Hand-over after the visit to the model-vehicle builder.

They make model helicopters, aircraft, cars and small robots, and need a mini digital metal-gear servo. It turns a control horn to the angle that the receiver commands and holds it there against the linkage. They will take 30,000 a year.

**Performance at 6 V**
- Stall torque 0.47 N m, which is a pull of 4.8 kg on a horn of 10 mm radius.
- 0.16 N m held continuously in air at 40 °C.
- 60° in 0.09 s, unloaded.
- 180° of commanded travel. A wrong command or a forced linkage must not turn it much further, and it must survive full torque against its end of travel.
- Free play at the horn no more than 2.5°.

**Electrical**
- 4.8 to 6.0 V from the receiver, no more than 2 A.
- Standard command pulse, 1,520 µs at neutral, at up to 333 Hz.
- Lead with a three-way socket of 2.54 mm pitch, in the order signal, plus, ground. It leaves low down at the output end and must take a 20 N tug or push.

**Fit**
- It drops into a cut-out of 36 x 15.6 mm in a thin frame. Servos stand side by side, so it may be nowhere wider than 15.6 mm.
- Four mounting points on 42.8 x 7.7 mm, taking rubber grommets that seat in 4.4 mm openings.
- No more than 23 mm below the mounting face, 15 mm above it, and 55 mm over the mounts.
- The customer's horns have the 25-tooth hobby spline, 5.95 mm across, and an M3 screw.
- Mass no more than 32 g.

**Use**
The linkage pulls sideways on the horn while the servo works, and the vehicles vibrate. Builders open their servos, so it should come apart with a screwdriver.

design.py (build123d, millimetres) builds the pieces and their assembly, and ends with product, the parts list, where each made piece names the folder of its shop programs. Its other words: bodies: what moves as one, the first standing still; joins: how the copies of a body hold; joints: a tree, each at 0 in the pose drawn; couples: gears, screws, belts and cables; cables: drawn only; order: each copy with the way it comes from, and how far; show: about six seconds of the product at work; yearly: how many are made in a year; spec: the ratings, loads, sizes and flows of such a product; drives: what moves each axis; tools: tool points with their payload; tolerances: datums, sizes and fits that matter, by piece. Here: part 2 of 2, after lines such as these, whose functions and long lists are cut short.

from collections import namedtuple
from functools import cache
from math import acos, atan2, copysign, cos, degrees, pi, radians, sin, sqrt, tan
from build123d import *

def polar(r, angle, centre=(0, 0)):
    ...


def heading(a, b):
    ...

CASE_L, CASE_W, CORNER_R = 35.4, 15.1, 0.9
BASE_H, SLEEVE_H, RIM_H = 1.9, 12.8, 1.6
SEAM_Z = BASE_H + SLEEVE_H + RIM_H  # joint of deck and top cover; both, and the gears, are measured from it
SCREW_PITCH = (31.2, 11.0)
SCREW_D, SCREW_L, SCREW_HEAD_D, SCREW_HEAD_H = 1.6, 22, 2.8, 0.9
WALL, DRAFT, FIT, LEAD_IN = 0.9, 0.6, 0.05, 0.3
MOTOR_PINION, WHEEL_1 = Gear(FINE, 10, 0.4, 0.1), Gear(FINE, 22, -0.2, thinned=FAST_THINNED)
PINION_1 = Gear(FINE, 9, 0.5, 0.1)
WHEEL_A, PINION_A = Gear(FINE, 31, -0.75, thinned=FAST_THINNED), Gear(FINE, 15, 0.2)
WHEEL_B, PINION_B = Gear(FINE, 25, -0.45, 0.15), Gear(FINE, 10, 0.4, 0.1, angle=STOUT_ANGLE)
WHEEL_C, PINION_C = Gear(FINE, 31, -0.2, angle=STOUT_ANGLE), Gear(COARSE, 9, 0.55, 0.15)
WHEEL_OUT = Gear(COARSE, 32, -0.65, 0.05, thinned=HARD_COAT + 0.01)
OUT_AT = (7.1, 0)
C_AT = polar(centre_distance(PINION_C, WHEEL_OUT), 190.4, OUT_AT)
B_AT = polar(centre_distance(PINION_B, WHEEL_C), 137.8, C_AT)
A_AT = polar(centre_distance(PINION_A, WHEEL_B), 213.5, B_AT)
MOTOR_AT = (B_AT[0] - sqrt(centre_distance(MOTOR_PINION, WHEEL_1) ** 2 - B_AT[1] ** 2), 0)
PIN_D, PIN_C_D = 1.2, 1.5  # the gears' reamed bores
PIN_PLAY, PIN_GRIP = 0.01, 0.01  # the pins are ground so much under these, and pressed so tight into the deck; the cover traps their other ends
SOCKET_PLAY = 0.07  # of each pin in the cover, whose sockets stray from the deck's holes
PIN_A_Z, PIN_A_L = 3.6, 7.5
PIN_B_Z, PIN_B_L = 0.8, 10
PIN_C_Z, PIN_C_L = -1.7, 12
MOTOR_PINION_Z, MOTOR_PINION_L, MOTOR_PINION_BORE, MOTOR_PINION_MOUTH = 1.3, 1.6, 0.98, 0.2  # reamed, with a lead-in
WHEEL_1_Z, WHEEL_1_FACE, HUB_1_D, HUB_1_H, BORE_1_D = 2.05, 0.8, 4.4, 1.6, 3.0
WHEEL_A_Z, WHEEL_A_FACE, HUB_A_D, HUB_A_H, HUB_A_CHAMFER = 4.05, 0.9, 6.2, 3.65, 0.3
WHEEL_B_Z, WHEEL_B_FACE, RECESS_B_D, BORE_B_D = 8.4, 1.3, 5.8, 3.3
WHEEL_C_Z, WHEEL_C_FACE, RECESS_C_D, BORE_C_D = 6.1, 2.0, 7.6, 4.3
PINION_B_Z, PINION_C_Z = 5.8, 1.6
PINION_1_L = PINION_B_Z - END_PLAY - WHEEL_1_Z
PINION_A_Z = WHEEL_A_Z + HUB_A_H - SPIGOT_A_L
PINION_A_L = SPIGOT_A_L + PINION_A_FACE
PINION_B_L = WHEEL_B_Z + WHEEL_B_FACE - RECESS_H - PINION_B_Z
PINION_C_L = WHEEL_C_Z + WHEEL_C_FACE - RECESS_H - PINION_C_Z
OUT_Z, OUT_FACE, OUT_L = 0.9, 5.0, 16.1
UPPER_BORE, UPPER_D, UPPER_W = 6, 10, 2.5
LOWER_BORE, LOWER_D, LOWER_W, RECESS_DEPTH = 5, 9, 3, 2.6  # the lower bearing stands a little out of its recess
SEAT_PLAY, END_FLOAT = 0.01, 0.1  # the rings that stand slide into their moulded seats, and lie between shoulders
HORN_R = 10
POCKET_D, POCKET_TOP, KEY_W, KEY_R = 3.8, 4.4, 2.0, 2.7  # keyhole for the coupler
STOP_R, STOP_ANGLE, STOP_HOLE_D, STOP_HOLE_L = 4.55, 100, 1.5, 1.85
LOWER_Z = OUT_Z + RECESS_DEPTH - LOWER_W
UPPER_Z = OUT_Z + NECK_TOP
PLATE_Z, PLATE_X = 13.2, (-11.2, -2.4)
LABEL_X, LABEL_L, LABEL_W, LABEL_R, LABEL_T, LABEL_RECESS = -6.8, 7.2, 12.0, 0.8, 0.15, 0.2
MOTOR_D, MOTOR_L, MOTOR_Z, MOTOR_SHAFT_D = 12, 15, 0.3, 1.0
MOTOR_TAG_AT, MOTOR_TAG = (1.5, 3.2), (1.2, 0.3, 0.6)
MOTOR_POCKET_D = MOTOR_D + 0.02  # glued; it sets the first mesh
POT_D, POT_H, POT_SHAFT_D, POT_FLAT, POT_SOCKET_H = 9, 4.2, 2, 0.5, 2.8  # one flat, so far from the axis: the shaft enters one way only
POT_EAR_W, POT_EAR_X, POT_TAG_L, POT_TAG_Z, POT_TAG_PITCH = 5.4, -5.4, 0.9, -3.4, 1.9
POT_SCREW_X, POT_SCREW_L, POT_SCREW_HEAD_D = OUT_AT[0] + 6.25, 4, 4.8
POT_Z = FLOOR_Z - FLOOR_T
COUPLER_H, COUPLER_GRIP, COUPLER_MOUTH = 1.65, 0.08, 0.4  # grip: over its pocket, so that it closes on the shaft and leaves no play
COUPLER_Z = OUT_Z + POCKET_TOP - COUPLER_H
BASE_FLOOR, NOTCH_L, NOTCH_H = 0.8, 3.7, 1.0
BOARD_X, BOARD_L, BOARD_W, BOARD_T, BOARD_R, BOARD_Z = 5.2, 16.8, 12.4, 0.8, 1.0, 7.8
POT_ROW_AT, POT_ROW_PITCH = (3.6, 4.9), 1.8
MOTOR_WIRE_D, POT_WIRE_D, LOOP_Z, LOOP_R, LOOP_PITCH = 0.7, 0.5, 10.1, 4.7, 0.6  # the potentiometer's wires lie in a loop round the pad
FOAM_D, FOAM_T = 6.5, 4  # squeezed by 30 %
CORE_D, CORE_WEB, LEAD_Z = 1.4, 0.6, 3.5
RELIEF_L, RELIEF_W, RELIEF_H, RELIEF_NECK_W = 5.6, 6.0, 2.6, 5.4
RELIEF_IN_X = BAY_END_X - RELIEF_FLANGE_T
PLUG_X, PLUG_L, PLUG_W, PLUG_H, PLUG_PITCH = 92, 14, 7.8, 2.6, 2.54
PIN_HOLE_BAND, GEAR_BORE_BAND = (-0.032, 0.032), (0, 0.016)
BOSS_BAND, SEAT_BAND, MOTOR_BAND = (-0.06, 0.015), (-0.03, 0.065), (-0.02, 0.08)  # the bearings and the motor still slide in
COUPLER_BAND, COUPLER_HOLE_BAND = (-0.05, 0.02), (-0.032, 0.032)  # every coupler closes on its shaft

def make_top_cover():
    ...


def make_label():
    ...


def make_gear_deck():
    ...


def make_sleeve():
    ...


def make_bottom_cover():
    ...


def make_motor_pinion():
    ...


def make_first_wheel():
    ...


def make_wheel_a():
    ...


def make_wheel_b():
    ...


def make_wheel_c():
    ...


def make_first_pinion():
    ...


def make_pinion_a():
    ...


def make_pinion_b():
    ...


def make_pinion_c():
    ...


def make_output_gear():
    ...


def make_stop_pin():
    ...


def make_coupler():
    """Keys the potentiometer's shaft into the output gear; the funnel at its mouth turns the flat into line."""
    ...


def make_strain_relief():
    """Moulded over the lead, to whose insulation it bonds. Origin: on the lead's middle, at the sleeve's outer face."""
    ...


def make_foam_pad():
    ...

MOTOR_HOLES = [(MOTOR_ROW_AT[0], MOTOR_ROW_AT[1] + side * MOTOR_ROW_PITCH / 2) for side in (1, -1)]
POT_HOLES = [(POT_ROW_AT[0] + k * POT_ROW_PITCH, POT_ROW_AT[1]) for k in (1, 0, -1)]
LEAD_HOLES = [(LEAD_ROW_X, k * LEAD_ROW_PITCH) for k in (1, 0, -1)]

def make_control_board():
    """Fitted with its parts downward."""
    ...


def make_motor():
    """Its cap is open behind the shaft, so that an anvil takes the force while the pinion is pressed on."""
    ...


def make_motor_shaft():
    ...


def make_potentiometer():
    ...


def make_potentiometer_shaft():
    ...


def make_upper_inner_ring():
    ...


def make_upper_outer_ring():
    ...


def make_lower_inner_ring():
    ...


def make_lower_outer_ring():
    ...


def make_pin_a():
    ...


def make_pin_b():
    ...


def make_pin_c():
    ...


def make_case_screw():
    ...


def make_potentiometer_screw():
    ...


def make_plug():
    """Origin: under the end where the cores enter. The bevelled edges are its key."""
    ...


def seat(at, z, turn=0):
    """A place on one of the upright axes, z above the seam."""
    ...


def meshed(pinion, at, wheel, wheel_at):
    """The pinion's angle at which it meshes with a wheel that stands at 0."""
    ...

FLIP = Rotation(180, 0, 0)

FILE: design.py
if __name__ == "__main__":
    case_screw = make_case_screw()
    assembly = Compound(children=[
        seat((0, 0), 0) * make_gear_deck(),  # Gear deck-1
        seat((0, 0), 0) * make_top_cover(),  # Top cover-1
        Location((0, 0, BASE_H)) * make_sleeve(),  # Sleeve-1
        Location((0, 0, 0)) * make_bottom_cover(),  # Bottom cover-1
        *[at * Location((0, 0, NOTCH_H)) * FLIP * case_screw for at in GridLocations(*SCREW_PITCH, 2, 2)],  # Case screw
        seat((LABEL_X, 0), PLATE_Z - LABEL_RECESS) * make_label(),  # Label-1
        seat(MOTOR_AT, MOTOR_Z) * make_motor(),  # Motor-1
        seat(MOTOR_AT, MOTOR_Z) * make_motor_shaft(),  # Motor shaft-1
        seat(MOTOR_AT, MOTOR_PINION_Z, meshed(MOTOR_PINION, MOTOR_AT, WHEEL_1, B_AT)) * make_motor_pinion(),  # Motor pinion-1
        seat(A_AT, PIN_A_Z) * make_pin_a(),  # Pin A-1
        seat(B_AT, PIN_B_Z) * make_pin_b(),  # Pin B-1
        seat(C_AT, PIN_C_Z) * make_pin_c(),  # Pin C-1
        seat(B_AT, WHEEL_1_Z) * make_first_wheel(),  # First wheel-1
        seat(B_AT, WHEEL_1_Z + PINION_1_L, meshed(PINION_1, B_AT, WHEEL_A, A_AT)) * FLIP * make_first_pinion(),  # First pinion-1
        seat(A_AT, WHEEL_A_Z) * make_wheel_a(),  # Wheel A-1
        seat(A_AT, PINION_A_Z + PINION_A_L, meshed(PINION_A, A_AT, WHEEL_B, B_AT)) * FLIP * make_pinion_a(),  # Pinion A-1
        seat(B_AT, WHEEL_B_Z) * make_wheel_b(),  # Wheel B-1
        seat(B_AT, PINION_B_Z, meshed(PINION_B, B_AT, WHEEL_C, C_AT)) * make_pinion_b(),  # Pinion B-1
        seat(C_AT, WHEEL_C_Z) * make_wheel_c(),  # Wheel C-1
        seat(C_AT, PINION_C_Z, meshed(PINION_C, C_AT, WHEEL_OUT, OUT_AT)) * make_pinion_c(),  # Pinion C-1
        seat(OUT_AT, OUT_Z) * make_output_gear(),  # Output gear-1
        seat(polar(STOP_R, 0, OUT_AT), OUT_Z + OUT_FACE) * make_stop_pin(),  # Stop pin-1
        seat(OUT_AT, UPPER_Z) * make_upper_inner_ring(),  # Upper inner ring-1
        seat(OUT_AT, UPPER_Z) * make_upper_outer_ring(),  # Upper outer ring-1
        seat(OUT_AT, LOWER_Z) * make_lower_inner_ring(),  # Lower inner ring-1
        seat(OUT_AT, LOWER_Z) * make_lower_outer_ring(),  # Lower outer ring-1
        seat(OUT_AT, COUPLER_Z) * make_coupler(),  # Coupler-1
        seat(OUT_AT, POT_Z) * make_potentiometer(),  # Potentiometer-1
        seat(OUT_AT, POT_Z) * make_potentiometer_shaft(),  # Potentiometer shaft-1
        seat((POT_SCREW_X, 0), POT_Z - POT_H) * FLIP * make_potentiometer_screw(),  # Potentiometer screw-1
        seat(OUT_AT, POT_Z - POT_H - FOAM_T) * make_foam_pad(),  # Foam pad-1
        Location((BOARD_X, 0, BOARD_Z + BOARD_T)) * FLIP * make_control_board(),  # Control board-1
        Location((CASE_L / 2, 0, LEAD_Z)) * make_strain_relief(),  # Strain relief-1
        Location((PLUG_X, 0, 0)) * make_plug(),  # Plug-1
    ])

MOTOR = "coreless DC motor 12 x 15, knurled shaft 1, 6 V, 20500 rpm, stall 4.9 mN m at 1.88 A"  # the knurl is drawn plain
POT = "servo potentiometer 9 mm, 5k linear, 220 deg, D shaft 2"
UPPER = "ball bearing 6 x 10 x 2.5, shielded, narrow series (MR106ZZ W2.5)"
LOWER = "ball bearing 5 x 9 x 3, shielded (MR95ZZ)"  # static rating 170 N, for 100 N from the last mesh and the horn together
STALL_TORQUE, STALL_KG = 0.47, 4.8  # at 6 V: N m, and the pull at HORN_R
GREASE = "silicone gear grease with PTFE, NLGI 2, -40 to 150 C, 0.1 g"


def made(folder, material, finish):
    return {"folder": folder, "material": material, "finish": finish}


def forming_screw(name, length):
    return {"bought": name, "material": "steel", "finish": "blackened steel",
            "threads": [{"male": True, "d": SCREW_D, "pitch": -0.6, "from": [0, 0, 0], "to": [0, 0, -length]}]}


def fit(at, z, d, band):
    return {"at": [at[0], at[1] + d / 2, z], "size": list(band)}


def pin_holes(over, *heights):
    """The holes of pins A, B and C, so much over the pins."""
    return [fit(at, z, d - PIN_PLAY + over, PIN_HOLE_BAND) for at, d, z in zip((A_AT, B_AT, C_AT), (PIN_D, PIN_D, PIN_C_D), heights)]


def hinge(name, at, z, **more):
    return {"name": name, "type": "hinge", "on": "case", "moves": name, "at": [*at, SEAM_Z + z], "axis": [0, 0, 1], **more}


def mesh(follows, drive, pinion, wheel, *between):
    return {"follows": follows, "drive": drive, "ratio": -wheel.teeth / pinion.teeth, "between": list(between)}


def wire(d, colour, *points):
    return {"d": d, "finish": f"{colour} plastic", "through": [["case", list(at), list(way)] for at, way in points]}


def put(*copies, side=1, travel=20):
    return {"put": list(copies), "from": [0, 0, side], "travel": travel}


def greased(*copies):
    """The grease goes on teeth, bore and pin."""
    return {**put(*copies), "grease": GREASE}


def pressed(name, first, second, side):
    return {"group": name, "steps": [{"put": first}, put(second, side=side, travel=8)]}


PLUS_X, MINUS_X, PLUS_Y, PLUS_Z, MINUS_Z = (1, 0, 0), (-1, 0, 0), (0, 1, 0), (0, 0, 1), (0, 0, -1)
MOTOR_TAG_Z = SEAM_Z + MOTOR_Z - MOTOR_L - 0.4


def motor_way(hole, side):
    """Along the floor, and folded back under the board."""
    r, y = (BOARD_Z - MOTOR_TAG_Z) / 3, side * MOTOR_TAG_AT[1]
    fold = [(hole[0] + r, y, 0, PLUS_X), (hole[0] + 2 * r, (y + hole[1]) / 2, r, PLUS_Z), (hole[0] + r, hole[1], 2 * r, MINUS_X), (*hole, 3 * r, PLUS_Z)]
    return [((MOTOR_AT[0] + MOTOR_TAG_AT[0] + MOTOR_TAG[0] / 2, y, MOTOR_TAG_Z), PLUS_X), *[((x, y, MOTOR_TAG_Z + z), way) for x, y, z, way in fold]]


def pot_way(hole, k):
    """Turned back behind the tags, then round the pad: long enough for the board to lie outside the sleeve."""
    x, y, z = OUT_AT[0] + POT_EAR_X - POT_TAG_L, k * POT_TAG_PITCH, SEAM_Z + POT_Z + POT_TAG_Z
    r, aside = LOOP_R + k * LOOP_PITCH, POT_ROW_AT[1] - LOOP_R - LOOP_PITCH
    lane = aside - r
    return [((x, y, z), MINUS_X), ((x - sqrt((y - lane) ** 2 + (z - LOOP_Z) ** 2) / 2, (y + lane) / 2, (z + LOOP_Z) / 2), (0, lane - y, LOOP_Z - z)),
            ((x, lane, LOOP_Z), PLUS_X), ((OUT_AT[0], lane, LOOP_Z), PLUS_X), ((OUT_AT[0] + r, aside, LOOP_Z), PLUS_Y), ((OUT_AT[0], aside + r, LOOP_Z), MINUS_X),
            *[((hole[0] + POT_ROW_PITCH + LOOP_PITCH, aside + r, LOOP_Z), MINUS_X)] * (k < 1), ((*hole, BOARD_Z + BOARD_T), MINUS_Z)]


product = {
    "name": "Mini digital metal-gear servo",
    "yearly": 30000,
    "pieces": {
        "Top cover": made("top_cover", "PA6-GF30", "black plastic"),
        "Gear deck": made("gear_deck", "PA6-GF30", "black plastic"),
        "Bottom cover": made("bottom_cover", "PA6-GF30", "black plastic"),
        "Sleeve": made("sleeve", "aluminium 6063-T6", "#9c1119 anodised aluminium"),
        "Label": made("label", "PET", "#dc3038 plastic"),
        "Motor pinion": made("motor_pinion", "brass C360", "brass"),
        "First wheel": made("first_wheel", "brass C360", "brass"),
        "Wheel A": made("wheel_a", "brass C360", "brass"),
        "Wheel B": made("wheel_b", "brass C360", "brass"),
        "Wheel C": made("wheel_c", "brass C360", "brass"),
        "First pinion": made("first_pinion", "alloy steel 42CrMo4", "steel"),
        "Pinion A": made("pinion_a", "alloy steel 42CrMo4", "steel"),
        "Pinion B": made("pinion_b", "alloy steel 42CrMo4", "steel"),
        "Pinion C": made("pinion_c", "alloy steel 42CrMo4", "steel"),
        "Output gear": made("output_gear", "aluminium 7075-T6", "#aaa794 anodised aluminium"),
        "Stop pin": made("stop_pin", "bolt steel 23MnB4", "steel"),
        "Coupler": made("coupler", "acetal (POM)", "white plastic"),
        "Strain relief": made("strain_relief", "TPU", "black rubber"),
        "Foam pad": made("foam_pad", "foam", "dark grey foam"),
        "Control board": made("control_board", "FR4", "green plastic"),
        "Motor": {"bought": MOTOR, "material": "steel", "finish": "nickel", "grams": 8.5},
        "Motor shaft": {"bought": MOTOR, "material": "stainless steel", "finish": "steel", "grams": 0.1},
        "Potentiometer": {"bought": POT, "material": "PBT", "finish": "#2c5a3c plastic", "grams": 0.7},
        "Potentiometer shaft": {"bought": POT, "material": "brass", "finish": "brass", "grams": 0.2},
        "Upper inner ring": {"bought": UPPER, "material": "bearing steel", "finish": "steel", "grams": 0.18},
        "Upper outer ring": {"bought": UPPER, "material": "bearing steel", "finish": "steel", "grams": 0.42},
        "Lower inner ring": {"bought": LOWER, "material": "bearing steel", "finish": "steel", "grams": 0.18},
        "Lower outer ring": {"bought": LOWER, "material": "bearing steel", "finish": "steel", "grams": 0.42},
        "Pin A": {"bought": "hardened ground pin 1.19 h4 x 7.5", "material": "bearing steel", "finish": "steel"},
        "Pin B": {"bought": "hardened ground pin 1.19 h4 x 10", "material": "bearing steel", "finish": "steel"},
        "Pin C": {"bought": "hardened ground pin 1.49 h4 x 12", "material": "bearing steel", "finish": "steel"},
        "Case screw": forming_screw("thread-forming screw 1.6 x 22, low pan head, cross recess", SCREW_L),
        "Potentiometer screw": forming_screw("thread-forming screw 1.6 x 4, washer head, cross recess", POT_SCREW_L),
        "Plug": {"bought": "servo lead socket, 3 way, 2.54 pitch, 3 A", "material": "PA66", "finish": "black plastic", "grams": 0.5},
    },
    "tolerances": {
        "Gear deck": {"features": [*pin_holes(-PIN_GRIP, *(z + LEAD_IN for z in (PIN_A_Z, PIN_B_Z, PIN_C_Z))),
                                   fit(OUT_AT, LOWER_Z + LOWER_W / 2, LOWER_BORE - SEAT_PLAY, BOSS_BAND), fit(MOTOR_AT, -RIM_H / 2, MOTOR_POCKET_D, MOTOR_BAND)]},
        "Top cover": {"features": [*pin_holes(SOCKET_PLAY, *(z - LEAD_IN for z in (PIN_A_Z + PIN_A_L, PIN_B_Z + PIN_B_L, PIN_C_Z + PIN_C_L))),
                                   fit(OUT_AT, UPPER_Z + UPPER_W / 2, UPPER_D + SEAT_PLAY, SEAT_BAND)]},
        "Coupler": {"features": [fit((0, 0), COUPLER_H / 2, POCKET_D + COUPLER_GRIP, COUPLER_BAND), fit((0, 0), COUPLER_H / 2, POT_SHAFT_D, COUPLER_HOLE_BAND)]},
        **{name: {"features": [fit((0, 0), length / 2, d, GEAR_BORE_BAND)]}
           for name, d, length in (("First pinion", PIN_D, PINION_1_L), ("Pinion B", PIN_D, PINION_B_L), ("Pinion C", PIN_C_D, PINION_C_L))},
    },
    "bodies": {
        "case": ["Gear deck-1"],
        "output": ["Output gear-1", "Stop pin-1", "Upper inner ring-1", "Lower outer ring-1", "Coupler-1", "Potentiometer shaft-1"],
        "gear C": ["Wheel C-1", "Pinion C-1"],
        "gear B": ["Wheel B-1", "Pinion B-1"],
        "gear A": ["Wheel A-1", "Pinion A-1"],
        "first gear": ["First wheel-1", "First pinion-1"],
        "rotor": ["Motor shaft-1", "Motor pinion-1"],
    },
    "joins": [
        ["Motor pinion-1", "Motor shaft-1", "press"],
        ["First pinion-1", "First wheel-1", "press"],
        *[[f"Pinion {k}-1", f"Wheel {k}-1", "press"] for k in "ABC"],
        *[[f"Pin {k}-1", "Gear deck-1", "press"] for k in "ABC"],
        ["Stop pin-1", "Output gear-1", "press"],
        ["Upper inner ring-1", "Output gear-1", "press"],
        ["Lower outer ring-1", "Output gear-1", "press"],
        ["Coupler-1", "Output gear-1", "press"],
        ["Motor-1", "Gear deck-1", "glue"],
        ["Foam pad-1", "Potentiometer-1", "glue"],
        ["Label-1", "Top cover-1", "glue"],
    ],
    "joints": [
        hinge("output", OUT_AT, UPPER_Z, range=[-90, 90]),  # as commanded; the stop pin meets the cover at 100 each way
        hinge("gear C", C_AT, WHEEL_C_Z),
        hinge("gear B", B_AT, WHEEL_B_Z),
        hinge("gear A", A_AT, WHEEL_A_Z + HUB_A_H),
        hinge("first gear", B_AT, WHEEL_1_Z),
        hinge("rotor", MOTOR_AT, MOTOR_Z),
    ],
    "couples": [
        mesh("gear C", "output", PINION_C, WHEEL_OUT, "Pinion C-1", "Output gear-1"),
        mesh("gear B", "gear C", PINION_B, WHEEL_C, "Pinion B-1", "Wheel C-1"),
        mesh("gear A", "gear B", PINION_A, WHEEL_B, "Pinion A-1", "Wheel B-1"),
        mesh("first gear", "gear A", PINION_1, WHEEL_A, "First pinion-1", "Wheel A-1"),
        mesh("rotor", "first gear", MOTOR_PINION, WHEEL_1, "Motor pinion-1", "First wheel-1"),
    ],
    "drives": [{"joint": "output", "by": ["Motor-1", "Motor shaft-1"], "rated": 0.16, "peak": STALL_TORQUE, "speed": 667, "brake": False}],
    "tools": [{"on": "Output gear-1", "at": [*polar(HORN_R, 90, OUT_AT), SEAM_Z + OUT_Z + OUT_L], "payload_kg": STALL_KG}],
    # Rail V+: 4.8 to 6 V from the receiver, red and black cores to J1; 1.88 A at stall; cores of 26 AWG and a 3 A socket.
    # Fuse F1: 2 A chip fuse in V+ right behind J1, opens within 5 s at 4 A.
    # Rail +3V3: regulator U2 on the board, 5 mA, for the controller U1 and the potentiometer.
    # Motor: H-bridge Q1 to Q4 (5 A), with four interlocked gate lines, through J2 and two wires of 28 AWG.
    # Each high side's gate is charged through 330 ohms, and U1 leaves it 20 us to go off before the same leg's low side comes on.
    # One high side stays on while U1 pulses the opposite low side at 78 kHz, so that the current runs on between pulses: 0.6 A and 1.3 W at the lasting torque.
    # If the wiper stands still for 1.5 s under more than that, U1 falls back to 0.6 A until the command changes.
    # Before a reversal U1 shorts the motor through both low sides until it is nearly at rest, so that V+ gives no more than 2 A.
    # Potentiometer: three wires of 32 AWG to J3, its wiper to U1's converter. Command pulse: white core to J1, then to U1.
    # U1's program, which does this and compares pulse and wiper, is left out
    # There is no holding brake and no stop button: the host cuts V+.
    "cables": [
        *[wire(CORE_D, colour, ((*hole, BOARD_Z), MINUS_Z), ((RELIEF_IN_X, k * CORE_D, LEAD_Z), PLUS_X), ((CASE_L / 2 + RELIEF_L, k * CORE_D, LEAD_Z), PLUS_X),
               ((PLUG_X / 2, k * CORE_D, LEAD_Z + 1), PLUS_X), ((PLUG_X - 10, k * CORE_D, PLUG_H / 2), PLUS_X), ((PLUG_X + 0.5, k * PLUG_PITCH, PLUG_H / 2), PLUS_X))
          for colour, hole, k in zip(("white", "red", "black"), LEAD_HOLES, (1, 0, -1))],
        *[wire(MOTOR_WIRE_D, colour, *motor_way(hole, side)) for colour, hole, side in zip(("red", "black"), MOTOR_HOLES, (1, -1))],
        *[wire(POT_WIRE_D, colour, *pot_way(hole, k)) for colour, hole, k in zip(("red", "yellow", "green"), POT_HOLES, (1, 0, -1))],
    ],
    "order": [
        {"put": ["Gear deck-1"]},
        put("Pin A-1", "Pin B-1", "Pin C-1"),  # pressed home while the deck lies on an anvil
        put("Sleeve-1", side=-1),
        pressed("motor", ["Motor-1", "Motor shaft-1"], "Motor pinion-1", 1),
        put("@motor", side=-1),
        pressed("first gear", ["First wheel-1"], "First pinion-1", 1),
        greased("@first gear"),
        pressed("gear A", ["Wheel A-1"], "Pinion A-1", 1),
        greased("@gear A"),
        pressed("gear C", ["Wheel C-1"], "Pinion C-1", -1),
        # each ring is pressed against the gear itself; gear C is then meshed from the side, under the upper bearing, and both go in together
        {"group": "output gear", "steps": [{"put": ["Output gear-1"]}, put("Stop pin-1"), put("Upper inner ring-1", "Upper outer ring-1"), put("Coupler-1", side=-1),
                                           put("Lower inner ring-1", "Lower outer ring-1", side=-1),
                                           {"put": ["@gear C"], "from": [*polar(1, heading(OUT_AT, C_AT)), 0], "travel": 8}]},
        greased("@output gear"),
        pressed("gear B", ["Wheel B-1"], "Pinion B-1", -1),
        greased("@gear B"),
        put("Top cover-1"),
        # turned over, with the output held at mid-travel; the potentiometer comes wired and set to half its resistance
        put("Potentiometer-1", "Potentiometer shaft-1", side=-1),
        put("Potentiometer screw-1", side=-1),
        put("Foam pad-1", side=-1),
        # the lead comes with its relief moulded on and its socket crimped; all wires are soldered with the board outside the sleeve
        put("Control board-1", "Strain relief-1", "Plug-1", side=-1),
        put("Bottom cover-1", side=-1),
        put(*(f"Case screw-{k}" for k in (1, 2, 3, 4)), side=-1, travel=26),
        put("Label-1"),
    ],
    "show": [{"move": {"output": angle}, "seconds": seconds} for angle, seconds in ((90, 1), (-90, 1.8), (45, 1.2), (-45, 1), (0, 1))],
    "spec": {"grams": 29, "volts": 6, "watts": 11.3, "size": [None, CASE_W, SEAM_Z + OUT_Z + OUT_L],
             "loads": [{"joint": "output", "newton_metres": STALL_TORQUE},
                       {"on": "Output gear-1", "newtons": round(9.81 * STALL_KG), "way": [0, 1, 0], "at": [*OUT_AT, SEAM_Z + OUT_Z + OUT_L]}]},
}
